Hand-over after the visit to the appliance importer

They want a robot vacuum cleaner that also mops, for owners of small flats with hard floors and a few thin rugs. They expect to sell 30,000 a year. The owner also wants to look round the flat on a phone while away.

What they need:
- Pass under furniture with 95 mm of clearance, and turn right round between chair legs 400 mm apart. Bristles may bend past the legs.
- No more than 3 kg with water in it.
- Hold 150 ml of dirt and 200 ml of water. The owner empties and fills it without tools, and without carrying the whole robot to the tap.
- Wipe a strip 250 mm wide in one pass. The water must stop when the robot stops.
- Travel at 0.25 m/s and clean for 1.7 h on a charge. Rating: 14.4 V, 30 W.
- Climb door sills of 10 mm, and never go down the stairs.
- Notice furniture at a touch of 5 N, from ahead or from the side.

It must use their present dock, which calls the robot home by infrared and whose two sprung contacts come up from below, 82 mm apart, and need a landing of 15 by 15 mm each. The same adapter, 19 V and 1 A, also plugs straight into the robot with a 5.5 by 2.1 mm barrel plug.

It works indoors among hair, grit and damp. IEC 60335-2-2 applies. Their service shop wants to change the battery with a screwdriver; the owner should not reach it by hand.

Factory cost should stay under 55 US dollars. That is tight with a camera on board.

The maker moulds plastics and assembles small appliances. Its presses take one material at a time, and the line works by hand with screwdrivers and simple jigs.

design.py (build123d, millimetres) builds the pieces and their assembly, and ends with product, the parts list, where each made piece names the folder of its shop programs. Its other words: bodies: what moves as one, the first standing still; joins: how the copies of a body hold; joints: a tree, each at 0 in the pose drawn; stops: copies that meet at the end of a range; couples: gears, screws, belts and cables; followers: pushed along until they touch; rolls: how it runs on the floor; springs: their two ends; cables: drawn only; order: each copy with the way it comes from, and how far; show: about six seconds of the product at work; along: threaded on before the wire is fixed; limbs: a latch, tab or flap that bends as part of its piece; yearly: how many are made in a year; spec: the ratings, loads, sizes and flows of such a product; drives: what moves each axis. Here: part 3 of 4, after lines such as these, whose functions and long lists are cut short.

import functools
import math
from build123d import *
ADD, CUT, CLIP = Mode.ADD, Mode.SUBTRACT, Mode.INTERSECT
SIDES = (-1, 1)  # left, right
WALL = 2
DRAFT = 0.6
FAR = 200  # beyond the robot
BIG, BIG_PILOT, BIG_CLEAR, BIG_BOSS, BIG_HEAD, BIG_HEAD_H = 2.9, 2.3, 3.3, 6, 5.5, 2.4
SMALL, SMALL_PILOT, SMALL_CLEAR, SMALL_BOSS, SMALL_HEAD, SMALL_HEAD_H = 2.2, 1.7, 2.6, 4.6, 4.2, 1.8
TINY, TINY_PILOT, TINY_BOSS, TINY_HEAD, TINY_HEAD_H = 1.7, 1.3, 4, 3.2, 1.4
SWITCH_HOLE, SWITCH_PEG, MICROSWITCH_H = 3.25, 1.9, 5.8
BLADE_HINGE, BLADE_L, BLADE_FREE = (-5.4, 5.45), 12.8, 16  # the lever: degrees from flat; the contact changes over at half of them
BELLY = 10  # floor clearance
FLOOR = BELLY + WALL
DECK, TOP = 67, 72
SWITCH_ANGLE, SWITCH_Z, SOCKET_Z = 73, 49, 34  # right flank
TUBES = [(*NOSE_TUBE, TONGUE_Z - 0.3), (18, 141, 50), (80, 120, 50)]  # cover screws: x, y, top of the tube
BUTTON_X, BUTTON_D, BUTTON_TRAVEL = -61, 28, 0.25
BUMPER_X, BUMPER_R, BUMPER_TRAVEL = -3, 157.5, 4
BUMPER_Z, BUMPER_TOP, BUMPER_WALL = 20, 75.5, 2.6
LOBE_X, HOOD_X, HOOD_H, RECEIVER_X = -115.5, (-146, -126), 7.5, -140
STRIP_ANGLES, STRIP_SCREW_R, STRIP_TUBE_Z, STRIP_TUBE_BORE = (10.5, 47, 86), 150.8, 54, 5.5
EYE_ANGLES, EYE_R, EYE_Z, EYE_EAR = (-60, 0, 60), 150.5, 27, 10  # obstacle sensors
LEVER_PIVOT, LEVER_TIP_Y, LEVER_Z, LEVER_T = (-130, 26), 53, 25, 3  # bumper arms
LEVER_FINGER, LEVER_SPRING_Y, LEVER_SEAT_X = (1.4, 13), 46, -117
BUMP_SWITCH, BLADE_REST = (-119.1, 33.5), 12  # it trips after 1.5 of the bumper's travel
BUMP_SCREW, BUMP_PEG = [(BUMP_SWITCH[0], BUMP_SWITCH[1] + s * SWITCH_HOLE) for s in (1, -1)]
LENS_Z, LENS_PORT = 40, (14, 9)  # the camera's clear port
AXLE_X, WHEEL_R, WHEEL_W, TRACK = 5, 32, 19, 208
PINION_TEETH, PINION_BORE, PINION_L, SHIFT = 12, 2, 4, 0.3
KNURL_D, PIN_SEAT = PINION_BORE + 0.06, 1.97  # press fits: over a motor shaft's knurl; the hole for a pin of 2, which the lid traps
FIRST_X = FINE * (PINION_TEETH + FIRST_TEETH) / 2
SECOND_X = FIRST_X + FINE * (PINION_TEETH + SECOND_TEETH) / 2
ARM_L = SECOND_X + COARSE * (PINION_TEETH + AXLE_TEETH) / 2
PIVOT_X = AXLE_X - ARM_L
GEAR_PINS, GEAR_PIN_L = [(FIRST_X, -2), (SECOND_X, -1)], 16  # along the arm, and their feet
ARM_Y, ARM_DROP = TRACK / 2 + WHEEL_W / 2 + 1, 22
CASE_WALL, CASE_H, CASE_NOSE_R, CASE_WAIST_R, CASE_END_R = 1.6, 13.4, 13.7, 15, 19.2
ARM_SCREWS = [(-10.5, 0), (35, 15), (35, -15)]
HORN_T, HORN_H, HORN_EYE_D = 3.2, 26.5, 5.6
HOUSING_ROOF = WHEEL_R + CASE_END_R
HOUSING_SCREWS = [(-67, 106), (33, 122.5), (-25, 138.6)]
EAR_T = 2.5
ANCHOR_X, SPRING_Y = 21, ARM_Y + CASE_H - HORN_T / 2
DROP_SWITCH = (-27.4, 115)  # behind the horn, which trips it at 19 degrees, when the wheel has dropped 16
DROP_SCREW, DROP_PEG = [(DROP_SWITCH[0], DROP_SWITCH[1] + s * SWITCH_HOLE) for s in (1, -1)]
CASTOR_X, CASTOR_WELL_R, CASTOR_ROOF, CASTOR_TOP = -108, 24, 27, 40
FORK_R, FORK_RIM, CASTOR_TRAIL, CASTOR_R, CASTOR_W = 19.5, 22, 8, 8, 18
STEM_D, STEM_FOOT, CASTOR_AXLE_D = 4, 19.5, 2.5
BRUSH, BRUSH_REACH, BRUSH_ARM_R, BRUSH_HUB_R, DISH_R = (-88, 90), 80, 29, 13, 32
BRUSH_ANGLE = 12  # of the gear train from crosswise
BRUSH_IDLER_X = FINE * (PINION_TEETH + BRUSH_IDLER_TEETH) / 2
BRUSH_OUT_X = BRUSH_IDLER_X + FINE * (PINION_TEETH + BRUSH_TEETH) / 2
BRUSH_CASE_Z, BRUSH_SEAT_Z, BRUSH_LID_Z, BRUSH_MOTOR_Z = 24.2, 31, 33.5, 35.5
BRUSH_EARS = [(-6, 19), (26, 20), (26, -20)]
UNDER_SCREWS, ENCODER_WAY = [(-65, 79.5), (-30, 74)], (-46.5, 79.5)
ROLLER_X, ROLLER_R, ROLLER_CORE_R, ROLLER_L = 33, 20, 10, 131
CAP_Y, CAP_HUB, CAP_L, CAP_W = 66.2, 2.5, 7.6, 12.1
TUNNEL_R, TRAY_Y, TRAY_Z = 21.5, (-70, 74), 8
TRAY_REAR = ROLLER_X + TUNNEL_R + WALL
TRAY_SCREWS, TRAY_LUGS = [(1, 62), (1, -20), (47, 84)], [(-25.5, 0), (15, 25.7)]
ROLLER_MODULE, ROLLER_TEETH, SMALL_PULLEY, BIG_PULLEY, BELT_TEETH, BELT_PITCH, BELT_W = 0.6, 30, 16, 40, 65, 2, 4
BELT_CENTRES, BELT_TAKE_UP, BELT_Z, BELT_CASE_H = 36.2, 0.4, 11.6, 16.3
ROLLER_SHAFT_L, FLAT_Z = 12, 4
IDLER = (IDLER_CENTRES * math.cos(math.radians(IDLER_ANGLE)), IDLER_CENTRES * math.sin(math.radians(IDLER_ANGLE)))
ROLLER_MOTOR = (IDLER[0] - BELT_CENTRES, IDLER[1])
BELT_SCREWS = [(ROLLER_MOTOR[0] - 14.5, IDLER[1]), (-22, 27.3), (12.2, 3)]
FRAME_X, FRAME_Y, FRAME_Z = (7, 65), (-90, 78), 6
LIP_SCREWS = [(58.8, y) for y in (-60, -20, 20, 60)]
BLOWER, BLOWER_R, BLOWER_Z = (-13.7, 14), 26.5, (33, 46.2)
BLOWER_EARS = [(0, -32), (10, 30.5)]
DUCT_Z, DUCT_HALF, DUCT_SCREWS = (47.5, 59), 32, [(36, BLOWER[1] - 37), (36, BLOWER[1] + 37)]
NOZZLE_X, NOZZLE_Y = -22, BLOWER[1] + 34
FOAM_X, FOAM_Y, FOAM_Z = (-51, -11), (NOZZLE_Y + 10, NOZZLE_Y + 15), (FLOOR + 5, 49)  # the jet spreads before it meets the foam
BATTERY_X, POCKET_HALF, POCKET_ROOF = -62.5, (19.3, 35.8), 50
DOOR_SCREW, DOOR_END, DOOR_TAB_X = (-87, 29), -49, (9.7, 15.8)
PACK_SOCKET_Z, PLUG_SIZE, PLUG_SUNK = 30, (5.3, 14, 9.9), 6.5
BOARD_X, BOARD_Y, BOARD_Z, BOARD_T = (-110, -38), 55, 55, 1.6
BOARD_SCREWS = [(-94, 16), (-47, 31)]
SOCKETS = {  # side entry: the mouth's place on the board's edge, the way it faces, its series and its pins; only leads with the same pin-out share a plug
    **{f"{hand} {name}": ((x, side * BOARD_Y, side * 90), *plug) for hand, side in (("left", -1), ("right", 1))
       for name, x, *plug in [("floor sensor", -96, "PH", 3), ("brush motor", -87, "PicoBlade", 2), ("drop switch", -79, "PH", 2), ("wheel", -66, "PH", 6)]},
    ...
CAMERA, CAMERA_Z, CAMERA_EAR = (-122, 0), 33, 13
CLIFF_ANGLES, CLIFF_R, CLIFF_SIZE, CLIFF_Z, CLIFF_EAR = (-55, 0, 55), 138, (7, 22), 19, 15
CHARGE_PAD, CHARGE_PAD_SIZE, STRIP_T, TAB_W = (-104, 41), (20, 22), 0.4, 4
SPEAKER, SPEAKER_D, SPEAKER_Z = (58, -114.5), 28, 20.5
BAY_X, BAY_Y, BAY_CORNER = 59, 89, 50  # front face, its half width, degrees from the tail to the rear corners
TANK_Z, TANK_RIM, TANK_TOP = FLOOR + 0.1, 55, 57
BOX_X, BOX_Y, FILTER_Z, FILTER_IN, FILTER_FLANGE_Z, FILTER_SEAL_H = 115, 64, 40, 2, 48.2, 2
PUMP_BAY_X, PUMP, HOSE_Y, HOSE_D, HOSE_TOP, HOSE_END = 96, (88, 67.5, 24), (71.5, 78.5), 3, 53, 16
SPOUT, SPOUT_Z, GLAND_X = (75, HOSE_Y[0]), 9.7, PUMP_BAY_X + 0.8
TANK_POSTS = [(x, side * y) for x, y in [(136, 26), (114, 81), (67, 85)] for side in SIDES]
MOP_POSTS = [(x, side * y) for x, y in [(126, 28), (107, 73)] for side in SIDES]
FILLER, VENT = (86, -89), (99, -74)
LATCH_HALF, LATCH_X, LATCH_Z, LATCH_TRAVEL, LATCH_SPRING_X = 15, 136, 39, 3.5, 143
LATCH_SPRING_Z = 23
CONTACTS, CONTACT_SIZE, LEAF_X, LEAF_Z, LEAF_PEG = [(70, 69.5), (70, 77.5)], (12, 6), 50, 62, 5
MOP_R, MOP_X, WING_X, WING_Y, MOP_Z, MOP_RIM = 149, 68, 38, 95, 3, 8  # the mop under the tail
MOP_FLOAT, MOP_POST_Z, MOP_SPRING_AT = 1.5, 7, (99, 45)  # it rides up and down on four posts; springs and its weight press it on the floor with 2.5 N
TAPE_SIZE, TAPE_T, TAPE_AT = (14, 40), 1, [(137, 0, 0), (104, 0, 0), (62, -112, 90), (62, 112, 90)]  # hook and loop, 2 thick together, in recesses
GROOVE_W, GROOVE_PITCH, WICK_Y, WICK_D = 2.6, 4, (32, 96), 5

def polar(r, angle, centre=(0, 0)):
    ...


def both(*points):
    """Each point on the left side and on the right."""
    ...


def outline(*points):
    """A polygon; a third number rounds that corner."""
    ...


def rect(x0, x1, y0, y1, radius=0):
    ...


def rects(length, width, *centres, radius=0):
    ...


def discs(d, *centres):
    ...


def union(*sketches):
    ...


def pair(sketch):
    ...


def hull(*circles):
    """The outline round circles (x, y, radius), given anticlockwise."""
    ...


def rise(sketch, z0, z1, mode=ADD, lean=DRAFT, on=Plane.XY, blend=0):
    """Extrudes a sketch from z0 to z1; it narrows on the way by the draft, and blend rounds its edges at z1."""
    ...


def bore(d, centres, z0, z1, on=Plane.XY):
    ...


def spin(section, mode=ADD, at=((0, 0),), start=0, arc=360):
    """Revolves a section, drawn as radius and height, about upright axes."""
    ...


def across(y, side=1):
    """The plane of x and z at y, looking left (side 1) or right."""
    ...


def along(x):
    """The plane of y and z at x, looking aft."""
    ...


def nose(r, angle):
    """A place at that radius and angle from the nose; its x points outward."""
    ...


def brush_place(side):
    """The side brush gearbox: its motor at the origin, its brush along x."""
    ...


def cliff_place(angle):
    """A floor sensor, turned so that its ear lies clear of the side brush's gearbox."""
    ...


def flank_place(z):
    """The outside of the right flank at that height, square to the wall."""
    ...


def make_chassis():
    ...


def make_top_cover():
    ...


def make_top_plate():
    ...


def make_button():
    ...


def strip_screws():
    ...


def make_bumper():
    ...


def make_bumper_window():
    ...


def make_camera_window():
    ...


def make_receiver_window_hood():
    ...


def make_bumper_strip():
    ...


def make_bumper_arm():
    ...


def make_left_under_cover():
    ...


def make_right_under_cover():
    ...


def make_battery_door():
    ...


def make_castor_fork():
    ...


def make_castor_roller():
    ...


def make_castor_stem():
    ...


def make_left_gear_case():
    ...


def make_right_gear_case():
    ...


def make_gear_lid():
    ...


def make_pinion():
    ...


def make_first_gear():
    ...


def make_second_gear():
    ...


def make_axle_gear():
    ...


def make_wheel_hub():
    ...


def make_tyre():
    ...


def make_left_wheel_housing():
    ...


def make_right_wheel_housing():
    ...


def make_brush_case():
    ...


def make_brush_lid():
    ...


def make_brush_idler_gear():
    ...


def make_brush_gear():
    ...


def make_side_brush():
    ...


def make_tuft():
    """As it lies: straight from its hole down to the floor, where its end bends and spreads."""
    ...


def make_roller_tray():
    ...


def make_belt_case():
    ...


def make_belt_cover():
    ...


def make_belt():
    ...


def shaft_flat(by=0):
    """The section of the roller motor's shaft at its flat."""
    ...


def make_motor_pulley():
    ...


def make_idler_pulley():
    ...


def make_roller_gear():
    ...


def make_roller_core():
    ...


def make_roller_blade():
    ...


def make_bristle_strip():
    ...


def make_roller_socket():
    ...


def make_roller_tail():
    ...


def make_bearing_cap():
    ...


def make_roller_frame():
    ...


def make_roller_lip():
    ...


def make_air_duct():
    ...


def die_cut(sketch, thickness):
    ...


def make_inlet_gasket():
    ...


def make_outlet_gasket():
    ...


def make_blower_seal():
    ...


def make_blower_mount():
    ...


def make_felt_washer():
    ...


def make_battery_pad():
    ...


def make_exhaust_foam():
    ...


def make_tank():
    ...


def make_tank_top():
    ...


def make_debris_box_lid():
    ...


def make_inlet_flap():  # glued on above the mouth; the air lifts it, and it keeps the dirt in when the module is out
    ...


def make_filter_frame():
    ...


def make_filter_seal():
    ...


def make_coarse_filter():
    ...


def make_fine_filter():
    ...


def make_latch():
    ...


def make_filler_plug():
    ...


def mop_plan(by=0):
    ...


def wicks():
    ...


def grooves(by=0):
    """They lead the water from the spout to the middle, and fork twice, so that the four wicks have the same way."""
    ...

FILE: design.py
def tape_recesses(by=0):
    return union(*[Location((x, y, 0), (0, 0, turn)) * rects(TAPE_SIZE[0] + 1 + 2 * by, TAPE_SIZE[1] + 1 + 2 * by, radius=1 + by) for x, y, turn in TAPE_AT])


def make_mop_plate():
    top, inner, outer = MOP_Z + WALL, MOP_POSTS[1], MOP_POSTS[3]
    edge = SPOUT[0] + 2 * GROOVE_PITCH
    ribs = [hull((*a, 1.1), (*b, 0.7)) for a, b in [(outer, (edge, 80)), ((edge - 1.5, 88), (WING_X + 1, 100)), (outer, polar(MOP_R, 52)), (outer, polar(MOP_R, 34)), (outer, inner), (inner, (inner[0], -inner[1])), (inner, polar(MOP_R, 12.5)), (inner, (edge, 25))]]
    with BuildPart() as plate:
        rise(mop_plan(), MOP_Z, MOP_RIM)
        rise(mop_plan(-1.8) - grooves(1.4) - pair(union(*ribs) + discs(9, outer)), MOP_RIM, top, CUT, 1)
        rise(tape_recesses(1.5), top - 1, MOP_Z + 2 * TAPE_T + 1.6, lean=0)
        rise(discs(4.2, *both(MOP_SPRING_AT)), top - 1, top + 2, lean=0)
        rise(discs(10, *MOP_POSTS), top - 1, TANK_Z - MOP_FLOAT)
        rise(grooves(), MOP_RIM, top, CUT, 1)
        rise(tape_recesses(), MOP_Z, MOP_Z + 2 * TAPE_T, CUT, 0)
        rise(discs(7, *MOP_POSTS), MOP_Z, MOP_POST_Z + MOP_FLOAT, CUT)
        bore(SMALL_BOSS + 0.6, MOP_POSTS, MOP_Z, TANK_Z)
        bore(WICK_D, wicks(), MOP_Z, top)
    return plate.part


def wick_plan():
    return discs(WICK_D + 0.2)


def make_wick():  # it stands on the cloth and draws the water out of its groove
    return die_cut(wick_plan(), 3)


def make_hook_tape():
    return die_cut(rects(*TAPE_SIZE, radius=1), TAPE_T)


def make_cloth_backing():
    return die_cut(mop_plan(2), 1)


def make_mop_cloth():
    return die_cut(mop_plan(-1), 2)


# Contacts

TAB_L, BEND_R = 2.2, 0.4


def strip_section(*points):
    """A bent strip along a centre line."""
    with BuildSketch() as section:
        with BuildLine():
            FilletPolyline(*points, radius=BEND_R + STRIP_T / 2)
        trace(line_width=STRIP_T)
    return section.sketch


def contact(length, width, folded=True):
    """A plate on z = 0 whose two tabs pass through a wall and are folded over behind it."""
    x, low, high = (length - STRIP_T) / 2, -STRIP_T / 2, WALL + STRIP_T / 2
    straight = high + TAB_L - (2 - math.pi / 2) * (BEND_R + STRIP_T / 2)
    half = [(x, low), (x, high), (x - TAB_L, high)] if folded else [(x, low), (x, straight)]
    with BuildPart() as plate:
        rise(strip_section(*[(-u, v) for u, v in half[::-1]], *half), -TAB_W / 2, TAB_W / 2, lean=0, on=across(0))
        rise(contact_face(length, width), -STRIP_T, 0, lean=0)
    return plate.part


def contact_face(length, width):
    return rects(length - 2 * (BEND_R + STRIP_T), width, radius=1)


def make_charging_pad():
    return contact(*CHARGE_PAD_SIZE)


def make_module_contact():
    return contact(*CONTACT_SIZE)


LEAF_W, LEAF_BENDS = 5, [(-4, 0), (8, 0), (CONTACTS[0][0] - LEAF_X, TANK_TOP + STRIP_T + 0.15 - LEAF_Z), (CONTACTS[0][0] - LEAF_X + 4, TANK_TOP + 2.5 - LEAF_Z)]


def leaf_holes():
    return discs(2.4) + discs(2, (LEAF_PEG, 0))


def make_leaf_contact():
    with BuildPart() as leaf:
        with BuildSketch(Plane.XZ):
            with BuildLine():
                FilletPolyline(*[(x, z - STRIP_T / 2) for x, z in LEAF_BENDS], radius=1 + STRIP_T / 2)
            trace(line_width=STRIP_T)
        extrude(amount=LEAF_W / 2, both=True)
        rise(leaf_holes(), -1, 1, CUT, 0)
    return leaf.part


# Main board and springs

def board_plan():
    x0, x1 = BOARD_X
    return outline((x0, -BOARD_Y + 8), (x0 + 8, -BOARD_Y), (x1, -BOARD_Y), (x1, BOARD_Y), (x0 + 8, BOARD_Y), (x0, BOARD_Y - 8))


def make_main_board():
    pegs = [(x - 4.6, y) for (x, y, angle), series, pins in SOCKETS.values() if series == "Micro-Fit"]
    return die_cut(board_plan() - discs(2.7, *both(*BOARD_SCREWS)) - discs(3, *pegs), BOARD_T)


# The wheel spring's hooks reach on past its fitted length, through the horn's eye and round the anchor; the robot's weight holds each arm on its upper stop against it
WHEEL_SPRING = dict(wire=0.7, outer=6, active_coils=52, free_length=46, initial_tension=2.5, fitted_length=round(ANCHOR_X - PIVOT_X - HORN_EYE_D / 2, 1), ends="hooks")
RETURN_SPRING = dict(wire=0.4, outer=5.4, active_coils=8, free_length=21, fitted_length=LEVER_SEAT_X - LEVER_PIVOT[0] + 1, ends="closed")
MOP_SPRING = dict(wire=0.35, outer=5.4, active_coils=5, free_length=11.5, fitted_length=round(TANK_Z - MOP_Z - WALL, 1), ends="closed")


def coil(wire, outer, fitted_length, **winding):  # the room that the coils take, without hooks
    return die_cut(discs(outer) - discs(outer - 2 * wire), fitted_length)


def make_wheel_spring():
    return coil(**WHEEL_SPRING)


def make_return_spring():
    return coil(**RETURN_SPRING)


def make_mop_spring():
    return coil(**MOP_SPRING)


# Bought parts

def screw(d, length, head, height, point):
    """A pan head with a cross recess; it bears on z = 0."""
    with BuildPart() as part:
        spin(outline((0, -length), (d * 0.1 if point > d / 2 else d * 0.38, -length), (d / 2, point - length), (d / 2, 0), (head / 2, 0), (head / 2, height, height / 2), (0, height)))
        rise(rects(d, d / 4) + rects(d / 4, d), height, height * 0.4, CUT, 0)
    return part.part


def make_big_screw():
    return screw(BIG, 9.5, BIG_HEAD, BIG_HEAD_H, 0.8 * BIG)


def make_small_screw():
    return screw(SMALL, 6.5, SMALL_HEAD, SMALL_HEAD_H, 0.8 * SMALL)


def make_switch_screw():
    return screw(TINY, 10, TINY_HEAD, TINY_HEAD_H, 0.8 * TINY)


def make_long_screw():
    return screw(SMALL, 9.5, SMALL_HEAD, SMALL_HEAD_H, 0.8 * SMALL)


def make_wheel_motor_screw():
    return screw(3, 5, 5.6, 2.4, 0.3)


def make_brush_motor_screw():
    return screw(2, 4, 4, 1.6, 0.24)


def make_roller_motor_screw():
    return screw(2.5, 5, 5, 2.1, 0.3)


def make_pivot_washer():
    return die_cut(discs(6) - discs(2.7), 0.5)


def sleeve(hole, d, length):
    """A dowel pin or a bush, with its chamfers."""
    with BuildPart() as part:
        rise(discs(d) - discs(hole) if hole else discs(d), 0, length, lean=0)
        chamfer(part.edges().filter_by(GeomType.CIRCLE), min(d / 10, 0.3))
    return part.part


def motor(d, length, boss, boss_h, pitch, thread, shaft, tabs, tab_places):
    """A brushed motor's can, its face on z = 0, with two threads along y."""
    with BuildPart() as can:
        spin(outline((0, -length), (d / 2 - 0.4, -length), (d / 2 - 0.4, 2.5 - length), (d / 2, 2.5 - length), (d / 2, 0, 0.9), (boss / 2, 0), (boss / 2, boss_h), (0, boss_h)))
        rise(rects(0.4, 2.5, *tab_places), -length, -length - tabs, lean=0)
        bore(shaft + 0.06, [(0, 0)], -length, boss_h)
        bore(thread, both((0, pitch / 2)), -4, 0)
    return can.part


def knurled_shaft(back, front):
    """A motor's shaft with a straight knurl for its pinion."""
    ridges = union(*[Location((0, 0, 0), (0, 0, a)) * rects(3, 0.2) for a in (0, 60, 120)]) & discs(KNURL_D)
    with BuildPart() as shaft:
        rise(discs(PINION_BORE), -back, front, lean=0)
        chamfer(shaft.edges().group_by(Axis.Z)[-1], 0.2)
        rise(ridges, 2.4, 5.4, lean=0)
    return shaft.part


WHEEL_MOTOR_L, BRUSH_MOTOR_L, ROLLER_MOTOR_L = 30.8, 14, 37.8


def make_wheel_motor():
    return motor(24.4, WHEEL_MOTOR_L, 6.4, 1.5, 17, 3, 2, 1.2, [(-8, 0), (8, 0)])


def make_wheel_motor_shaft():
    with BuildPart() as shaft:
        add(knurled_shaft(WHEEL_MOTOR_L + 6, 8))
        rise(discs(13), -WHEEL_MOTOR_L - 3.6, -WHEEL_MOTOR_L - 6, lean=0)  # the encoder's magnet disc
    return shaft.part


def make_encoder_board():
    back = -WHEEL_MOTOR_L - 1.2
    with BuildPart() as board:
        rise(discs(23) - discs(4), back, back - 1.4, lean=0)
        rise(rects(4, 1.6, (0, 8.4), (0, -8.4)) + rects(3, 9, (9, 0)), back - 1.4, back - 5, lean=0)  # Hall sensors and socket
    return board.part


def make_brush_motor():
    return motor(32, BRUSH_MOTOR_L, 8, 1.5, 17, 2, 2, 2.5, both((12, 2)))


def make_brush_motor_shaft():
    return knurled_shaft(BRUSH_MOTOR_L - 1, 7)


def make_roller_motor():
    return motor(27.7, ROLLER_MOTOR_L, 10, 2, 16, 2.5, 2.3, 5, [(-9.2, 0), (9.2, 0)])


def make_roller_motor_shaft():
    with BuildPart() as shaft:
        rise(discs(2.3), 1 - ROLLER_MOTOR_L, FLAT_Z, lean=0)
        rise(shaft_flat(), FLAT_Z, ROLLER_SHAFT_L, lean=0)
    return shaft.part


def make_blower():
    low, high = BLOWER_Z
    scroll = lambda by: discs(2 * (BLOWER_R - by)) + rect(-BLOWER_R + by, NOZZLE_X - BLOWER[0] - by, 0, NOZZLE_Y - BLOWER[1] + by)
    with BuildPart() as case:
        rise(scroll(0), low, high, lean=0)
        rise(union(*[hull((x, y, 4), (x * 0.7, y * 0.7, 5)) for x, y in BLOWER_EARS]), low, low + EAR_T, lean=0)
        rise(scroll(1.2), low + 1.2, high - 1.2, CUT, 0)
        rise(discs(28), low, low - 13, lean=0)  # the brushless motor
        rise(discs(36), low - 13, low - 14.4, lean=0)  # and its driver
        bore(28, [(0, 0)], high - 2, high)
        bore(3.05, [(0, 0)], low - 12, low + 2)
        bore(BIG_CLEAR, BLOWER_EARS, low, high)
    return case.part


def make_impeller():
    low, high = BLOWER_Z[0] + 1.8, BLOWER_Z[1] - 1.8
    blade = discs(30.8, (9, 9)) - discs(29.2, (9, 9))
    blades = union(*[Location((0, 0, 0), (0, 0, a)) * (blade & rect(0, FAR, -FAR, 2) & (discs(44) - discs(20))) for a in range(0, 360, 40)])
    with BuildPart() as wheel:
        spin(outline((0, low - 13), (1.5, low - 13), (1.5, low), (22, low), (22, low + 1), (7, low + 1), (2, low + 5), (0, low + 5)))
        rise(blades, low + 1, high - 0.8, lean=0)
        rise(discs(44) - discs(27), high - 0.8, high, lean=0)
    return wheel.part


def make_battery():
    """Four 18650 cells and their protection board, in a sleeve."""
    with BuildPart() as pack:
        rise(discs(18.6, *[(x, z) for x in (-9.1, 9.1) for z in (9.3, 27.3)]) + rects(33, 18, (0, 18.3)) + rects(18.2, 33, (0, 18.3)), -35, 35, lean=0, on=across(0))
        rise(rects(PLUG_SIZE[0] - 0.04, PLUG_SIZE[2] - 0.04, (0, PACK_SOCKET_Z - FLOOR)), 35, 35 - PLUG_SUNK, CUT, 0, across(0))  # Micro-Fit 3.0 socket, between the cells
    return pack.part


def make_battery_plug():
    """Its nose is at y = 0."""
    wide, length, high = PLUG_SIZE
    with BuildPart() as plug:
        rise(rect(-wide / 2, wide / 2, -length, 0, 0.5), -high / 2, high / 2, lean=0)
        bore(2, [(0, 3 * k) for k in (-1, 0, 1)], length - 3, length, across(0))
    return plug.part


def make_camera():
    with BuildPart() as camera:
        rise(rect(-18, 7, -9, 9, 1), 0, 14, lean=0)
        rise(rects(7, 2 * CAMERA_EAR + 7, radius=3), 0, 1.5, lean=0)
        rise(discs(7, (0, LENS_Z - CAMERA_Z)), -18, -30, lean=0, on=along(0))
        bore(5, [(0, LENS_Z - CAMERA_Z)], -30, -29.4, along(0))
        bore(SMALL_CLEAR, both((0, CAMERA_EAR)), 0, 2)
    return camera.part


def make_cliff_sensor():
    with BuildPart() as sensor:
        rise(rects(*CLIFF_SIZE, radius=1), CLIFF_Z - 2.6, CLIFF_Z + 4, lean=0)
        rise(hull((0, 8, 2.6), (0, CLIFF_EAR, 2.6)), CLIFF_Z + 2, CLIFF_Z + 4, lean=0)
        with Locations(*[(0, y, CLIFF_Z - 2.6) for y in (-6, 6)]):  # emitter and receiver
            Sphere(2.4)
        bore(SMALL_CLEAR, [(0, CLIFF_EAR)], 0, TOP)
    return sensor.part

def make_obstacle_sensor():
    with BuildPart() as sensor:
        rise(rect(-3, 2.4, -6.5, 6.5, 0.6), 0, 7, lean=0)
        rise(hull((0, -EYE_EAR, 2.3), (0, EYE_EAR, 2.3)), 0, 1.2, lean=0)
        rise(discs(3.4, *[(y, 4) for y in (-3.3, 3.3)]), 2, 3.6, lean=0, on=along(0))  # emitter and receiver
        bore(SMALL_CLEAR, [(0, EYE_EAR)], 0, 2)
        bore(2.15, [(0, -EYE_EAR)], 0, 2)
    return sensor.part


def make_infrared_receiver():
    with BuildPart() as receiver:
        rise(rects(4, 6), -3, 4, lean=0)
        with Locations((-1.6, 0, 2.1)):
            Sphere(1.9)
    return receiver.part


def make_microswitch():
    """It lies on z = 0 with its lever toward +y; the plunger under the lever is left out"""
    with BuildPart() as case:
        rise(rect(-6.4, 6.4, -1.5, 5, 0.4) - discs(2, (-SWITCH_HOLE, 0), (SWITCH_HOLE, 0)), 0, MICROSWITCH_H, lean=0)
        rise(rects(0.5, 3.5, *[(x, -3.25) for x in (-5.08, 0, 5.08)]), 2.3, 3.5, lean=0)
        for z in (0, MICROSWITCH_H - 1):
            rise(discs(1.6, BLADE_HINGE) - discs(0.7, BLADE_HINGE), z, z + 1, lean=0)
    return case.part


def make_switch_lever():
    """It lies along x from its hinge."""
    with BuildPart() as lever:
        rise(rect(0, BLADE_L, -0.15, 0.15), 1.1, MICROSWITCH_H - 1.1, lean=0)
        rise(discs(0.6), 0.1, MICROSWITCH_H - 0.1, lean=0)
    return lever.part


TACT_SWITCH_W = 6  # body, both ways
TACT_SWITCH_H = 5  # height of the button's top over the board
TACT_SWITCH_HB = 3.5  # height of the body over the board
TACT_SWITCH_BUTTON = 3.5  # button diameter
TACT_SWITCH_RIM = 5  # height of the button's round part; below H if a square head for a cap stands on it
TACT_SWITCH_SQ = 0.0  # side of the square head, 0 if none
TACT_SWITCH_PX = 8  # terminals apart along x, middle of hole or pad
TACT_SWITCH_PY = 4.5  # terminals apart along y
TACT_SWITCH_LEG = 0.7  # terminal width
TACT_SWITCH_PIN = 0  # terminal length below the board's top, 0 for surface mount
TACT_SWITCH_SPAN = 9  # width over the terminals


def make_tact_switch_body():
    side, pin = TACT_SWITCH_W / 2, TACT_SWITCH_PX / 2
    leg = [(side - 0.3, 1), (side - 0.3, 1.3), (side + 0.7, 1.3), (side + 0.7, 0.3), (TACT_SWITCH_SPAN / 2, 0.3), (TACT_SWITCH_SPAN / 2, 0), (side + 0.4, 0), (side + 0.4, 1)]
    if TACT_SWITCH_PIN:  # kinked, so that it holds in the board until it is soldered
        leg = [(side - 0.3, 1), (side - 0.3, 1.3), (pin + 0.15, 1.3), (pin + 0.15, 0), (TACT_SWITCH_SPAN / 2, -1), (pin + 0.15, -2), (pin + 0.1, -TACT_SWITCH_PIN),
               (pin - 0.1, -TACT_SWITCH_PIN), (pin - 0.15, -2), (TACT_SWITCH_SPAN / 2 - 0.3, -1), (pin - 0.15, 0), (pin - 0.15, 1)]
    with BuildPart() as body:
        with Locations((0, 0, (TACT_SWITCH_HB - 0.4) / 2)):
            Box(TACT_SWITCH_W, TACT_SWITCH_W, TACT_SWITCH_HB - 0.4)
        with Locations((0, 0, TACT_SWITCH_HB - 0.2)):
            Box(TACT_SWITCH_W - 0.3, TACT_SWITCH_W - 0.3, 0.4)  # the steel cover
        with Locations(*[(s * 0.38 * TACT_SWITCH_W, t * 0.38 * TACT_SWITCH_W, TACT_SWITCH_HB + 0.1) for s in (-1, 1) for t in (-1, 1)]):
            Cylinder(0.07 * TACT_SWITCH_W, 0.2)  # the pegs that rivet it on
        with Locations((0, 0, TACT_SWITCH_HB)):
            Cylinder(TACT_SWITCH_BUTTON / 2 + 0.1, 2.6, mode=Mode.SUBTRACT)
        for y in (-TACT_SWITCH_PY / 2, TACT_SWITCH_PY / 2):
            with BuildSketch(Plane.XZ.offset(y)):
                with BuildLine():
                    Polyline(*leg, close=True)
                make_face()
                mirror(about=Plane.YZ)
            extrude(amount=TACT_SWITCH_LEG / 2, both=True)
    return body.part


def make_tact_switch_button():
    with BuildPart() as button:
        with Locations((0, 0, TACT_SWITCH_HB - 0.8)):
            Cylinder(TACT_SWITCH_BUTTON / 2, TACT_SWITCH_RIM - TACT_SWITCH_HB + 0.8, align=(Align.CENTER, Align.CENTER, Align.MIN))
        chamfer(button.faces().sort_by(Axis.Z)[-1].edges(), 0.15)
        if TACT_SWITCH_SQ:
            with Locations((0, 0, (TACT_SWITCH_RIM + TACT_SWITCH_H) / 2)):
                Box(TACT_SWITCH_SQ, TACT_SWITCH_SQ, TACT_SWITCH_H - TACT_SWITCH_RIM)  # a cap presses onto it
    return button.part


def make_power_switch():
    with BuildPart() as case:
        rise(rects(15, 10.5, radius=1), 0, 1.5, lean=0)
        rise(rects(13.2, 8.2), 0, -10.5, lean=0)
        rise(union(*[outline((s * 6.5, -1.6), (s * 7.3, -2.5), (s * 6.5, -6.8)) for s in SIDES]), -1.9, 1.9, lean=0, on=across(0))  # snap wedges
        rise(rects(11.2, 6.8), 1.5, -5.2, CUT, 0)
        rise(rects(0.8, 2.8, (0, 0), (5, 0)), -10.5, -16.5, lean=0)
        bore(1.3, [(0, 0.75)], -3.9, 3.9, across(0))
    return case.part


def make_rocker():
    with BuildPart() as level:
        rise(discs(10.8) & outline((0, 1.05), (5.4, 2.1), (5.4, -2), (-5.4, -2), (-5.4, 2.1)), -3.25, 3.25, lean=0, on=across(0))
        rise(discs(1.2), -3.8, 3.8, lean=0, on=across(0))
    with BuildPart() as rocker:
        add(Location((0, 0, 0.75), (0, -11, 0)) * level.part)
    return rocker.part


def make_charging_socket():
    with BuildPart() as socket:
        spin(outline((0, -13), (3.25, -13), (3.25, -8), (4, -8), (4, 0), (5, 0), (5, 2), (2.85, 2), (2.85, -7), (1, -7), (1, 1), (0, 1)))  # for a 5.5 x 2.1 barrel plug
    return socket.part


def make_socket_nut():
    with BuildPart() as nut:
        rise(outline(*[polar(7.5, a) for a in range(0, 360, 60)]) - discs(8), 0, 4, lean=0)
    return nut.part


SPEAKER_H = 5  # depth over all
SPEAKER_RIM = 2  # width of the gasket on the rim
SPEAKER_RIM_H = 0.6  # gasket thickness
SPEAKER_TRAY = 2.6  # basket depth, rim to floor
SPEAKER_FLOOR = 22  # diameter of the basket's floor
SPEAKER_CUP = 13.5  # magnet cup diameter
SPEAKER_VENT = 2.2  # vents in the floor


def make_speaker_basket():
    a, b, g = SPEAKER_D / 2 - SPEAKER_RIM - 0.8, SPEAKER_FLOOR / 2, -SPEAKER_RIM_H
    with BuildPart() as basket:
        with BuildSketch(Plane.XZ):  # 0.5 mm sheet, pressed to a tray with a flat rim
            with BuildLine():
                Polyline((0, -SPEAKER_TRAY), (b, -SPEAKER_TRAY), (a, g), (SPEAKER_D / 2, g), (SPEAKER_D / 2, g - 0.5), (a + 0.5, g - 0.5), (b + 0.4, -SPEAKER_TRAY - 0.5), (0, -SPEAKER_TRAY - 0.5), close=True)
            make_face()
        revolve(axis=Axis.Z)
        with PolarLocations((SPEAKER_CUP + SPEAKER_FLOOR) / 4, 6):
            Cylinder(SPEAKER_VENT / 2, 100, mode=Mode.SUBTRACT)
        with Locations((0, 0, -SPEAKER_H)):
            Cylinder(SPEAKER_CUP / 2, SPEAKER_H - SPEAKER_TRAY, align=(Align.CENTER, Align.CENTER, Align.MIN))  # the magnet in its cup
        fillet(basket.edges().group_by(Axis.Z)[0], 0.5)
    return basket.part


def make_speaker_cone():
    a, g, c = SPEAKER_D / 2 - SPEAKER_RIM, -SPEAKER_RIM_H, SPEAKER_CUP * 0.36
    roll, low = 0.07 * SPEAKER_D, -SPEAKER_TRAY + 0.6
    with BuildPart() as cone:
        with BuildSketch(Plane.XZ):  # rim, roll, cone and dome: one curve drawn twice, 0.25 mm apart
            with BuildLine():
                for up in (0, 0.25):
                    Line((a - 0.02, g + up), (a - 0.8, g + up))
                    ThreePointArc((a - 0.8, g + up), (a - 0.8 - roll / 2, g + up + 0.1 * roll), (a - 0.8 - roll, g + up))
                    Line((a - 0.8 - roll, g + up), (c, low + up))
                    ThreePointArc((c, low + up), (c / 2, low + up + 0.19 * c), (0, low + up + 0.25 * c))
                Line((a - 0.02, g), (a - 0.02, g + 0.25))
                Line((0, low + 0.25 * c), (0, low + 0.25 * c + 0.25))
            make_face()
        revolve(axis=Axis.Z)
    return cone.part


def make_speaker_gasket():
    with BuildPart() as gasket:
        Cylinder(SPEAKER_D / 2, SPEAKER_RIM_H, align=(Align.CENTER, Align.CENTER, Align.MAX))
        Cylinder(SPEAKER_D / 2 - SPEAKER_RIM, SPEAKER_RIM_H, align=(Align.CENTER, Align.CENTER, Align.MAX), mode=Mode.SUBTRACT)
    return gasket.part


def make_speaker_terminals():
    wide = (SPEAKER_FLOOR - SPEAKER_CUP) / 2 - 0.6
    with BuildPart() as terminals:
        with Locations((0, -(SPEAKER_FLOOR + SPEAKER_CUP) / 4, -SPEAKER_TRAY - 0.5)):
            Box(SPEAKER_CUP * 0.38, wide, 0.6, align=(Align.CENTER, Align.CENTER, Align.MAX))
        with Locations((-SPEAKER_CUP * 0.1, -(SPEAKER_FLOOR + SPEAKER_CUP) / 4, -SPEAKER_TRAY - 1.1), (SPEAKER_CUP * 0.1, -(SPEAKER_FLOOR + SPEAKER_CUP) / 4, -SPEAKER_TRAY - 1.1)):
            Cylinder(min(wide, SPEAKER_CUP * 0.2) * 0.4, 0.2, align=(Align.CENTER, Align.CENTER, Align.MAX))  # solder
    return terminals.part


def make_pump():
    nozzles = [(0, y - PUMP[1]) for y in HOSE_Y]
    with BuildPart() as pump:
        rise(rect(-7, 7, 0, 15, 1), 0, 14, lean=0)
        rise(discs(14, (0, 7)), -15, -32, lean=0, on=across(0))
        rise(discs(1.8, *nozzles), 14, 19, lean=0)
        bore(1, nozzles, 10, 19)
    return pump.part


def hose(span):
    bend = HOSE_TOP - span / 2
    with BuildPart() as tube:
        with BuildLine(Plane.XZ):
            Line((0, PUMP[2] + 14.2), (0, bend))
            ThreePointArc((0, bend), (span / 2, HOSE_TOP), (span, bend))
            Line((span, bend), (span, HOSE_END))
        with BuildSketch(Plane.XY.offset(PUMP[2] + 14.2)):
            Circle(HOSE_D / 2)
            Circle(0.8, mode=CUT)
        sweep()
    return tube.part


def make_suction_hose():
    return hose(2 * (GLAND_X - PUMP[0]))


def make_delivery_hose():
    return hose(PUMP[0] - SPOUT[0])


def make_vent_valve():
    """It lets air in as the pump draws, and no water out. Its flange sits on z = 0."""
    with BuildPart() as valve:
        spin(outline((0, -6), (0.8, -6), (2.4, -1.9), (2, -1.6), (2, 0), (4.5, 0), (4.5, 1.4, 0.6), (0.9, 1.4), (0.9, -2), (0, -5)))
    return valve.part


# Places

UP, DOWN, AFT, FORE = [0, 0, 1], [0, 0, -1], [1, 0, 0], [-1, 0, 0]
OVER = Location((0, 0, 0), (180, 0, 0))
NAMES = {-1: "left", 1: "right"}


def at(x=0, y=0, z=0, turn=0):
    return Location((x, y, z), (0, 0, turn))


def point(place, x=0, y=0, z=0):
    return [round(v, 3) for v in (place * at(x, y, z)).position]


def way(place, x=0, y=0, z=1):
    return [round(a - b, 3) for a, b in zip(point(place, x, y, z), point(place))]


def switch_places(x, y, z):
    """A left and a right microswitch: levers forward, their hinges inboard."""
    return [at(x, -y, z + MICROSWITCH_H) * OVER * at(turn=90), at(x, y, z, 90)]


ARMS = [across(side * ARM_Y, -side).location * at(PIVOT_X, -side * WHEEL_R) for side in SIDES]
GEARBOXES = [brush_place(side) for side in SIDES]
BRUSHES = [at(BRUSH[0], side * BRUSH[1], 0, side * (180 + BRUSH_ANGLE)) for side in SIDES]
ROLLER = across(TRAY_Y[0]).location * at(ROLLER_X, ROLLER_R)
ROLLER_END = -2.8 - ROLLER_L
ROLLER_TURNED = ROLLER * at(turn=3 * 360 / ROLLER_TEETH)
BUMPER = at(BUMPER_X)
LEVERS = [at(LEVER_PIVOT[0], -LEVER_PIVOT[1], LEVER_Z + LEVER_T) * OVER, at(*LEVER_PIVOT, LEVER_Z)]
DROP_SWITCHES = switch_places(*DROP_SWITCH, HOUSING_ROOF + 1.8)
BUMP_SWITCHES = switch_places(*BUMP_SWITCH, LEVER_Z - 1.4)
EYES = [BUMPER * nose(EYE_R, a) * at(z=EYE_Z) for a in EYE_ANGLES]
CLIFFS = [cliff_place(a) for a in CLIFF_ANGLES]
TAPES = [at(x, y, 0, turn) for x, y, turn in TAPE_AT]
FLAP = Location((BAY_X + WALL, 0, TANK_RIM), (0, -DRAFT, 0)) * at(z=-TANK_RIM) * along(0).location
AFTWARD = Location((0, 0, 0), (0, 90, 0))
BOARD_TOP = BOARD_Z + BOARD_T
SPEAKER_PLACE = at(*SPEAKER, SPEAKER_Z) * OVER

if __name__ == "__main__":
    big, small, tiny, long = make_big_screw(), make_small_screw(), make_switch_screw(), make_long_screw()
    wheel_screw, brush_screw, roller_screw = make_wheel_motor_screw(), make_brush_motor_screw(), make_roller_motor_screw()
    pinion, gear_lid, first_gear, second_gear, axle_gear = make_pinion(), make_gear_lid(), make_first_gear(), make_second_gear(), make_axle_gear()
    hub, tyre, gear_pin, axle_bush = make_wheel_hub(), make_tyre(), sleeve(0, 2, GEAR_PIN_L), sleeve(8, 12, 8)
    wheel_motor, wheel_shaft, encoder, wheel_spring = make_wheel_motor(), make_wheel_motor_shaft(), make_encoder_board(), make_wheel_spring()
    brush_case, brush_lid, brush_idler, brush_gear, brush_pin = make_brush_case(), make_brush_lid(), make_brush_idler_gear(), make_brush_gear(), sleeve(0, 2, 12)
    brush_motor, brush_shaft, side_brush, tuft, felt = make_brush_motor(), make_brush_motor_shaft(), make_side_brush(), make_tuft(), make_felt_washer()
    switch, switch_lever, lever, return_spring, washer = make_microswitch(), make_switch_lever(), make_bumper_arm(), make_return_spring(), make_pivot_washer()
    cliff, eye, pad, mount = make_cliff_sensor(), make_obstacle_sensor(), make_charging_pad(), make_blower_mount()
    blade, bristles = make_roller_blade(), make_bristle_strip()
    plate_contact, leaf, tape, wick, mop_spring = make_module_contact(), make_leaf_contact(), make_hook_tape(), make_wick(), make_mop_spring()
    assembly = Compound(children=[
        at() * make_chassis(),  # Chassis-1
        at() * make_top_cover(),  # Top cover-1
        at() * make_top_plate(),  # Top plate-1
        *[at(x, y, top - WALL) * OVER * big for x, y, top in both(*TUBES)],  # Cover screw
        at(BUTTON_X) * make_button(),  # Button-1
        at() * make_left_under_cover(),  # Left under cover-1
        at() * make_right_under_cover(),  # Right under cover-1
        at() * make_battery_door(),  # Battery door-1
        *[at(x, y, FLOOR - 1.1) * OVER * small for x, y in both(*UNDER_SCREWS) + [DOOR_SCREW]],  # Door screw
        *[at(x, y, BELLY) * pad for x, y in both(CHARGE_PAD)],  # Charging pad
        BUMPER * make_bumper(),  # Bumper-1
        BUMPER * make_bumper_window(),  # Bumper window-1
        BUMPER * make_camera_window(),  # Camera window-1
        BUMPER * make_receiver_window_hood(),  # Receiver window hood-1
        BUMPER * at(RECEIVER_X, 0, BUMPER_TOP) * make_infrared_receiver(),  # Infrared receiver-1
        BUMPER * make_bumper_strip(),  # Bumper strip-1
        *[BUMPER * at(x, y, STRIP_TUBE_Z - 1.5) * OVER * small for x, y in strip_screws()],  # Strip screw
        *[place * eye for place in EYES],  # Obstacle sensor
        *[place * at(0, EYE_EAR, 1.2) * small for place in EYES],  # Obstacle sensor screw
        *[place * lever for place in LEVERS],  # Bumper arm
        *[at(x, y, LEVER_Z + LEVER_T + 0.2) * washer for x, y in both(LEVER_PIVOT)],  # Pivot washer
        *[at(x, y, LEVER_Z + LEVER_T + 0.7) * small for x, y in both(LEVER_PIVOT)],  # Pivot screw
        *[at(LEVER_PIVOT[0] - 1, side * LEVER_SPRING_Y, LEVER_Z + LEVER_T / 2) * AFTWARD * return_spring for side in SIDES],  # Return spring
        *[place * switch for place in BUMP_SWITCHES],  # Bumper switch
        *[place * at(*BLADE_HINGE, 0, BLADE_REST) * switch_lever for place in BUMP_SWITCHES],  # Bumper switch lever
        *[at(x, y, LEVER_Z - 1.4 + MICROSWITCH_H) * tiny for x, y in both(BUMP_SCREW)],  # Bumper switch screw
        at(CASTOR_X) * make_castor_fork(),  # Castor fork-1
        at(CASTOR_X) * make_castor_stem(),  # Castor stem-1
        across(0).location * at(CASTOR_X + CASTOR_TRAIL, CASTOR_R) * make_castor_roller(),  # Castor roller-1
        across(0).location * at(CASTOR_X + CASTOR_TRAIL, CASTOR_R, -12) * sleeve(0, CASTOR_AXLE_D, 24),  # Castor axle-1
        ARMS[0] * make_left_gear_case(),  # Left gear case-1
        ARMS[1] * make_right_gear_case(),  # Right gear case-1
        *[arm * gear_lid for arm in ARMS],  # Gear lid
        *[arm * at(x, y, CASE_H + CASE_WALL) * small for arm in ARMS for x, y in ARM_SCREWS],  # Gear lid screw
        *[arm * wheel_motor for arm in ARMS],  # Wheel motor
        *[arm * encoder for arm in ARMS],  # Wheel encoder
        *[arm * wheel_shaft for arm in ARMS],  # Wheel motor shaft
        *[arm * at(0, y, CASE_WALL) * wheel_screw for arm in ARMS for y in (-8.5, 8.5)],  # Wheel motor screw
        *[arm * at(z=1.7) * pinion for arm in ARMS],  # Pinion
        *[arm * at(x, 0, z) * gear_pin for arm in ARMS for x, z in GEAR_PINS],  # Gear pin
        *[arm * at(FIRST_X) * first_gear for arm in ARMS],  # First gear
        *[arm * at(SECOND_X) * second_gear for arm in ARMS],  # Second gear
        *[arm * at(ARM_L) * axle_gear for arm in ARMS],  # Axle gear
        *[arm * at(ARM_L, 0, -4) * axle_bush for arm in ARMS],  # Axle bush
        *[arm * at(ARM_L) * hub for arm in ARMS],  # Wheel hub
        *[arm * at(ARM_L) * tyre for arm in ARMS],  # Tyre
        *[arm * at(ARM_L, 0, -14) * OVER * big for arm in ARMS],  # Wheel screw
        at() * make_left_wheel_housing(),  # Left wheel housing-1
        at() * make_right_wheel_housing(),  # Right wheel housing-1
        *[at(x, y, WHEEL_R + EAR_T) * big for x, y in both(*HOUSING_SCREWS)],  # Housing screw
        *[at(PIVOT_X + HORN_EYE_D / 2, side * SPRING_Y, WHEEL_R + HORN_H) * AFTWARD * wheel_spring for side in SIDES],  # Wheel spring
        *[place * switch for place in DROP_SWITCHES],  # Drop switch
        *[place * at(*BLADE_HINGE, 0, BLADE_FREE) * switch_lever for place in DROP_SWITCHES],  # Drop switch lever
        *[at(x, y, HOUSING_ROOF + 1.8 + MICROSWITCH_H) * tiny for x, y in both(DROP_SCREW)],  # Drop switch screw
        *[box * brush_case for box in GEARBOXES],  # Brush case
        *[box * brush_lid for box in GEARBOXES],  # Brush lid
        *[box * at(x, y, BRUSH_MOTOR_Z) * long for box in GEARBOXES for x, y in BRUSH_EARS],  # Brush case screw
        *[box * at(z=BRUSH_MOTOR_Z) * OVER * brush_motor for box in GEARBOXES],  # Brush motor
        *[box * at(z=BRUSH_MOTOR_Z) * OVER * brush_shaft for box in GEARBOXES],  # Brush motor shaft
        *[box * at(0, y, BRUSH_LID_Z) * OVER * brush_screw for box in GEARBOXES for y in (-8.5, 8.5)],  # Brush motor screw
        *[box * at(z=BRUSH_LID_Z - 4.1) * pinion for box in GEARBOXES],  # Pinion
        *[box * at(BRUSH_IDLER_X, 0, BRUSH_MOTOR_Z - 12) * brush_pin for box in GEARBOXES],  # Brush gear pin
        *[box * at(BRUSH_IDLER_X, 0, BRUSH_LID_Z - 0.2) * OVER * brush_idler for box in GEARBOXES],  # Brush idler gear
        *[box * at(BRUSH_OUT_X) * brush_gear for box in GEARBOXES],  # Brush gear
        *[place * at(z=FLOOR) * felt for place in BRUSHES],  # Felt washer
        *[place * side_brush for place in BRUSHES],  # Side brush
        *[place * at(turn=a) * tuft for place in BRUSHES for a in (0, 120, 240)],  # Bristle tuft
        *[place * at(z=5.8) * OVER * small for place in BRUSHES],  # Side brush screw
        at() * make_roller_tray(),  # Roller tray-1
        *[at(x, y, ROLLER_R + EAR_T) * big for x, y in TRAY_SCREWS],  # Tray screw
        ROLLER * make_belt_case(),  # Belt case-1
        *[ROLLER * at(x, y, WALL) * small for x, y in TRAY_LUGS],  # Belt case screw
        ROLLER * make_belt_cover(),  # Belt cover-1
        *[ROLLER * at(x, y, BELT_CASE_H + 1.7) * small for x, y in BELT_SCREWS],  # Belt cover screw
        ROLLER * at(*ROLLER_MOTOR) * make_roller_motor(),  # Roller motor-1
        ROLLER * at(*ROLLER_MOTOR) * make_roller_motor_shaft(),  # Roller motor shaft-1
        *[ROLLER * at(*ROLLER_MOTOR) * at(0, y, WALL) * roller_screw for y in (-8, 8)],  # Roller motor screw
        ROLLER * at(*ROLLER_MOTOR) * make_motor_pulley(),  # Motor pulley-1
        ROLLER * at(*ROLLER_MOTOR, BELT_Z) * make_belt(),  # Belt-1
        ROLLER * at(*IDLER) * make_idler_pulley(),  # Idler pulley-1
        ROLLER * at(*IDLER, 2) * gear_pin,  # Idler pin-1
        ROLLER_TURNED * make_roller_gear(),  # Roller gear-1
        ROLLER * sleeve(6, 10, 6),  # Roller bush-1
        ROLLER_TURNED * at(z=ROLLER_END) * make_roller_core(),  # Roller core-1
        *[ROLLER_TURNED * at(0, 0, ROLLER_END, a) * blade for a in (90, 270)],  # Roller blade
        *[ROLLER_TURNED * at(0, 0, ROLLER_END, a) * bristles for a in (0, 180)],  # Bristle strip
        ROLLER_TURNED * at(z=ROLLER_END + ROLLER_L) * make_roller_socket(),  # Roller socket-1
        ROLLER_TURNED * at(z=ROLLER_END) * OVER * make_roller_tail(),  # Roller tail-1
        ROLLER * at(z=ROLLER_END - 8) * sleeve(0, 3, 16),  # Roller pin-1
        ROLLER * at(z=TRAY_Y[0] - CAP_Y) * OVER * make_bearing_cap(),  # Bearing cap-1
        ROLLER * at(z=TRAY_Y[0] - CAP_Y) * OVER * sleeve(3.03, 6, 4),  # Cap bush-1
        at() * make_roller_frame(),  # Roller frame-1
        at() * make_roller_lip(),  # Roller lip-1
        *[at(x, y, FRAME_Z - 1.2) * OVER * small for x, y in LIP_SCREWS],  # Lip screw
        Location((TRAY_REAR, 0, ROLLER_R), (0, -DRAFT, 0)) * at(z=-ROLLER_R) * along(0).location * make_inlet_gasket(),  # Inlet gasket-1
        along(TRAY_REAR).location * make_outlet_gasket(),  # Outlet gasket-1
        at() * make_air_duct(),  # Air duct-1
        *[at(x, y, DUCT_Z[0] + 2 + WALL) * small for x, y in DUCT_SCREWS],  # Duct screw
        at(*BLOWER) * make_blower(),  # Blower-1
        at(*BLOWER) * make_impeller(),  # Blower impeller-1
        at(*BLOWER, BLOWER_Z[1]) * make_blower_seal(),  # Blower seal-1
        *[at(*BLOWER) * at(x, y, BLOWER_Z[0] - 1) * mount for x, y in BLOWER_EARS],  # Blower mount
        *[at(*BLOWER) * at(x, y, BLOWER_Z[0] + EAR_T) * big for x, y in BLOWER_EARS],  # Blower screw
        across(FOAM_Y[1]).location * at(sum(FOAM_X) / 2, sum(FOAM_Z) / 2) * make_exhaust_foam(),  # Exhaust foam-1
        at(BATTERY_X, 0, FLOOR) * make_battery(),  # Battery-1
        at(BATTERY_X, PLUG_SUNK - 35, PACK_SOCKET_Z) * make_battery_plug(),  # Battery plug-1
        at(BATTERY_X, 0, POCKET_ROOF - 2) * make_battery_pad(),  # Battery pad-1
        at(z=BOARD_Z) * make_main_board(),  # Main board-1
        *[at(x, y, BOARD_TOP) * small for x, y in both(*BOARD_SCREWS)],  # Board screw
        at(BUTTON_X, 0, BOARD_TOP) * make_tact_switch_body(),  # Tact switch-1
        at(BUTTON_X, 0, BOARD_TOP) * make_tact_switch_button(),  # Tact switch plunger-1
        at(*CAMERA, CAMERA_Z) * make_camera(),  # Camera-1
        *[at(x, y, CAMERA_Z + 1.5) * small for x, y in both((CAMERA[0], CAMERA_EAR))],  # Camera screw
        *[place * cliff for place in CLIFFS],  # Cliff sensor
        *[place * at(0, CLIFF_EAR, CLIFF_Z + 4) * small for place in CLIFFS],  # Cliff sensor screw
        SPEAKER_PLACE * make_speaker_basket(),  # Speaker-1
        SPEAKER_PLACE * make_speaker_cone(),  # Speaker cone-1
        SPEAKER_PLACE * make_speaker_gasket(),  # Speaker gasket-1
        SPEAKER_PLACE * make_speaker_terminals(),  # Speaker terminals-1
        flank_place(SWITCH_Z) * make_power_switch(),  # Power switch-1
        flank_place(SWITCH_Z) * make_rocker(),  # Power switch rocker-1
        flank_place(SOCKET_Z) * make_charging_socket(),  # Charging socket-1
        flank_place(SOCKET_Z) * at(z=-WALL - 4.2) * make_socket_nut(),  # Socket nut-1
        *[at(LEAF_X, y, LEAF_Z) * leaf for x, y in CONTACTS],  # Leaf contact
        *[at(LEAF_X, y, LEAF_Z - STRIP_T) * OVER * small for x, y in CONTACTS],  # Leaf screw
        at() * make_tank(),  # Tank-1
        at() * make_tank_top(),  # Tank top-1
        *[at(x, y, TANK_RIM - 0.4) * small for x, y in TANK_POSTS],  # Tank screw
        at() * make_debris_box_lid(),  # Debris box lid-1
        FLAP * make_inlet_flap(),  # Inlet flap-1
        at() * make_filter_frame(),  # Filter frame-1
        at(z=FILTER_FLANGE_Z - FILTER_SEAL_H) * make_filter_seal(),  # Filter seal-1
        at() * make_coarse_filter(),  # Coarse filter-1
        at() * make_fine_filter(),  # Fine filter-1
        at() * make_latch(),  # Latch-1
        at(LATCH_SPRING_X, 0, LATCH_SPRING_Z) * return_spring,  # Return spring-3
        at() * make_filler_plug(),  # Filler plug-1
        at(*VENT, TANK_RIM - 1) * make_vent_valve(),  # Vent valve-1
        at(*PUMP) * make_pump(),  # Pump-1
        at(PUMP[0], HOSE_Y[1]) * make_suction_hose(),  # Suction hose-1
        at(PUMP[0], HOSE_Y[0], 0, 180) * make_delivery_hose(),  # Delivery hose-1
        *[at(x, y, TANK_TOP) * OVER * plate_contact for x, y in CONTACTS],  # Module contact
        at() * make_mop_plate(),  # Mop plate-1
        *[at(x, y, MOP_POST_Z) * OVER * washer for x, y in MOP_POSTS],  # Mop washer
        *[at(x, y, MOP_POST_Z - 0.5) * OVER * small for x, y in MOP_POSTS],  # Mop screw
        *[at(x, y, MOP_Z + WALL) * mop_spring for x, y in both(MOP_SPRING_AT)],  # Mop spring
        *[at(x, y, MOP_Z) * wick for x, y in wicks()],  # Wick
        *[place * at(z=MOP_Z + TAPE_T) * tape for place in TAPES],  # Hook tape
        *[place * at(z=MOP_Z) * tape for place in TAPES],  # Loop tape
        at(z=2) * make_cloth_backing(),  # Cloth backing-1
        at() * make_mop_cloth(),  # Mop cloth-1
    ])


# The product

def copies(name, *numbers):
    return [f"{name}-{n}" for n in numbers]


def every(name, count):
    return copies(name, *range(1, count + 1))


def group(name, k, each):
    """The copies of a piece that belong to the left (k = 1) or right (k = 2) side."""
    return copies(name, *range((k - 1) * each + 1, k * each + 1))


def made(name, material, finish, **more):
    return {name: {"folder": name.lower().replace(" ", "_"), "material": material, "finish": finish, **more}}


def unit(bought, material, finish, grams, **more):
    return {"bought": bought, "material": material, "finish": finish, "grams": grams, **more}


def motor_threads(d, pitch, apart):
    return [{"male": False, "d": d, "pitch": pitch, "from": [0, y, 0], "to": [0, y, -4]} for y in (-apart / 2, apart / 2)]


def put(what, source, travel=30, **more):
    return {"put": [what] if isinstance(what, str) else what, "from": source, "travel": travel, **more}


def first(what):
    return {"put": [what]}


def hinge(name, on, place, axis, **more):
    return {"name": name, "type": "hinge", "on": on, "moves": name, "at": place, "axis": axis, **more}


def slide(name, on, place, axis, travel, **more):
    return {"name": name, "type": "slide", "on": on, "moves": name, "at": place, "axis": axis, "range": travel, **more}


def mesh(follows, drive, ratio, *between):
    return {"follows": follows, "drive": drive, "ratio": ratio, "between": list(between)}


BLACK, GLOSS, SMOKED, WHITE, GREY = "#1b1b1d plastic", "#0e0e10 plastic", "#2e2e32 plastic", "white plastic", "grey plastic"
POM, PA = "acetal (POM)", "PA6"
WHEEL_MOTOR = "brushed DC motor 370, 12 V, 5600 rpm, knurled shaft, with Hall encoder"
BRUSH_MOTOR = "brushed DC motor 32 x 14, 12 V, 5600 rpm, knurled shaft"
ROLLER_MOTOR_NAME = "brushed DC motor 385, 12 V, 9500 rpm, shaft with flat"
BLOWER_NAME = "brushless blower motor 14.4 V 12 W, 15000 rpm, with impeller, scroll, driver and speed signal"
MICROSWITCH = "subminiature microswitch 12.8 x 6.5 x 5.8 with hinge lever, 1 A 125 V"
ROCKER = "rectangular rocker switch 15 x 10.5, cut-out 13.5 x 8.5, 1-pole, 3 A"
TACT = "tactile switch 6 x 6 x 5, surface mount, 1.6 N"
LOUDSPEAKER = "small loudspeaker 28 x 5, 8 ohm, 0.5 W"
TAPE = "hook-and-loop fastener 14 x 40, low profile, 2 thick mated, hook side self-adhesive"
BRONZE = ("sintered bronze SINT-A50, oil-soaked", "bronze")
SCREWS = {
    "TAPPING 2.9x9.5": ["Cover", "Wheel", "Housing", "Tray", "Blower"],
    "TAPPING 2.2x6.5": ["Door", "Strip", "Obstacle sensor", "Pivot", "Gear lid", "Side brush", "Belt case", "Belt cover", "Lip", "Duct", "Tank", "Mop", "Board", "Camera", "Cliff sensor", "Leaf"],
    "TAPPING 1.7x10": ["Bumper switch", "Drop switch"],
    "TAPPING 2.2x9.5": ["Brush case"],
    # The machine screws carry a nylon locking patch, which is not drawn
    "ISO7045 M3x5": ["Wheel motor"],
    "ISO7045 M2x4": ["Brush motor"],
    "ISO7045 M2.5x5": ["Roller motor"],
}

pieces = {f"{name} screw": {"bought": size, "finish": "blackened steel"} for size, names in SCREWS.items() for name in names}

for material, finish, names in [
    ("ABS", BLACK, ["Chassis", "Top cover", "Left under cover", "Right under cover", "Battery door", "Bumper", "Bumper strip", "Left gear case", "Right gear case", "Wheel hub", "Left wheel housing", "Right wheel housing", "Roller tray", "Belt case", "Belt cover", "Roller core", "Roller socket", "Roller tail", "Roller frame", "Air duct", "Mop plate"]),
    (PA, BLACK, ["Gear lid"]),
    (PA, "blue plastic", ["Brush case", "Brush lid"]),
    ("ABS", SMOKED, ["Tank", "Tank top", "Debris box lid"]),
    ("PC", GLOSS, ["Bumper window", "Receiver window hood"]),
    ("PC", WHITE, ["Button"]),
    ("PC", "clear", ["Camera window"]),
    ("ABS", "light blue plastic", ["Filter frame"]),
    (POM, BLACK, ["Castor fork", "Latch", "Bearing cap"]),
    (POM, WHITE, ["Bumper arm", "First gear", "Axle gear", "Brush gear", "Motor pulley", "Roller gear"]),
    (PA, "#e8e2c8 plastic", ["Second gear", "Brush idler gear", "Idler pulley"]),
    (PA, SMOKED, ["Castor roller"]),
    ("TPE", "black rubber", ["Tyre", "Roller lip", "Roller blade"]),
    ("PP", "#e0202a plastic", ["Side brush"]),
    ("silicone", GREY, ["Filler plug"]),
    ("foam", "dark grey foam", ["Inlet gasket", "Outlet gasket", "Blower seal", "Filter seal", "Exhaust foam", "Battery pad"]),
    ("rubber", "black rubber", ["Blower mount", "Inlet flap"]),
    ("felt", "grey felt", ["Felt washer", "Wick"]),
    ("fabric", "white fabric", ["Cloth backing"]),
    ("fabric", "#58c0ee fabric", ["Mop cloth"]),
    ("brass C360", "brass", ["Pinion"]),
    ("cold-heading steel C10C", "zinc steel", ["Castor stem"]),
    ("spring steel", "steel", ["Wheel spring"]),
    ("stainless steel 304", "stainless steel", ["Return spring", "Mop spring"]),
    ("FR4", "green", ["Main board"]),
]:
    for name in names:
        pieces |= made(name, material, finish)
pieces |= made("Charging pad", "brass C260", "nickel", set=True) | made("Module contact", "brass C260", "nickel", set=True) | made("Leaf contact", "phosphor bronze", "nickel", flexible=True)
pieces |= {
    "Top plate": unit("toughened glass 264 x 3, cut to size, black on the back", "glass", GLOSS, 402),
    "Wheel motor": unit(WHEEL_MOTOR, "steel", "zinc steel", 50, threads=motor_threads(3, 0.5, 17)),
    "Wheel encoder": unit(WHEEL_MOTOR, "FR4", "green", 2),
    "Wheel motor shaft": unit(WHEEL_MOTOR, "steel", "blackened steel", 3),
    "Brush motor": unit(BRUSH_MOTOR, "steel", "zinc steel", 38, threads=motor_threads(2, 0.4, 17)),
    "Brush motor shaft": unit(BRUSH_MOTOR, "steel", "steel", 0.5),
    "Roller motor": unit(ROLLER_MOTOR_NAME, "steel", "zinc steel", 75, threads=motor_threads(2.5, 0.45, 16)),
    "Roller motor shaft": unit(ROLLER_MOTOR_NAME, "steel", "steel", 1.7),
    "Blower": unit(BLOWER_NAME, "PBT", "light grey plastic", 72),
    "Blower impeller": unit(BLOWER_NAME, "PBT", WHITE, 12),
    "Pump": unit("micro diaphragm water pump 5 V 0.5 W, 14 x 14 x 32", "PBT", WHITE, 14),
    "Battery": unit("lithium-ion battery pack 14.4 V 3.5 Ah 50 Wh, four 18650 cells good for 6.3 A, with protection board and thermistor", "cells in a PVC sleeve", "#2a62c8 plastic", 210),
    "Battery plug": unit("Micro-Fit 3.0 plug, 3 poles, 8.5 A, crimped on the battery lead", "pa66", BLACK, 1),
    "Camera": unit("Wi-Fi camera module 5 V 1.5 W, with video processor and aerial", "ABS", BLACK, 12),
    "Cliff sensor": unit("infrared reflective floor sensor 3.3 V, in a clear housing", "PC", "#3a3a40 plastic", 2),
    "Obstacle sensor": unit("infrared proximity sensor 3.3 V", "PC", BLACK, 1),
    "Infrared receiver": unit("infrared receiver 38 kHz, 3.3 V", "epoxy", BLACK, 0.4),
    "Speaker": unit(LOUDSPEAKER, "zinc steel", "zinc steel", 5.2),
    "Speaker cone": unit(LOUDSPEAKER, "paper or polyester film", "black", 0.16, flexible=True),
    "Speaker gasket": unit(LOUDSPEAKER, "grey board", "grey", 0.08),
    "Speaker terminals": unit(LOUDSPEAKER, "epoxy board with solder pads", "green", 0.03),
    **{f"{name} switch": unit(MICROSWITCH, "pbt", BLACK, 0.5) for name in ("Bumper", "Drop")},
    **{f"{name} switch lever": unit(MICROSWITCH, "stainless steel", "stainless steel", 0.1) for name in ("Bumper", "Drop")},
    "Tact switch": unit(TACT, "pa6", BLACK, 0.25),
    "Tact switch plunger": unit(TACT, "pom", GREY, 0.034),
    "Power switch": unit(ROCKER, "pa66", BLACK, 1.4),
    "Power switch rocker": unit(ROCKER, "pa66", BLACK, 0.5),
    "Charging socket": {"bought": "JACK 5.5x2.1", "finish": BLACK},
    "Socket nut": {"bought": "ISO4035 M8x1"},
    "Pivot washer": {"bought": "ISO7089 M2.5"},
    "Mop washer": {"bought": "ISO7089 M2.5"},
    "Gear pin": {"bought": "ISO2338 2x16"},
    "Brush gear pin": {"bought": "ISO2338 2x12"},
    "Idler pin": {"bought": "ISO2338 2x16"},
    "Roller pin": {"bought": "ISO2338 3x16"},
    "Castor axle": unit("steel axle pin 2.5 x 24, knurled at one end", "steel", "zinc steel", 0.9),
    "Axle bush": unit("sintered bronze bush 8 x 12 x 8", *BRONZE, 3.3),
    "Roller bush": unit("sintered bronze bush 6 x 10 x 6", *BRONZE, 2),
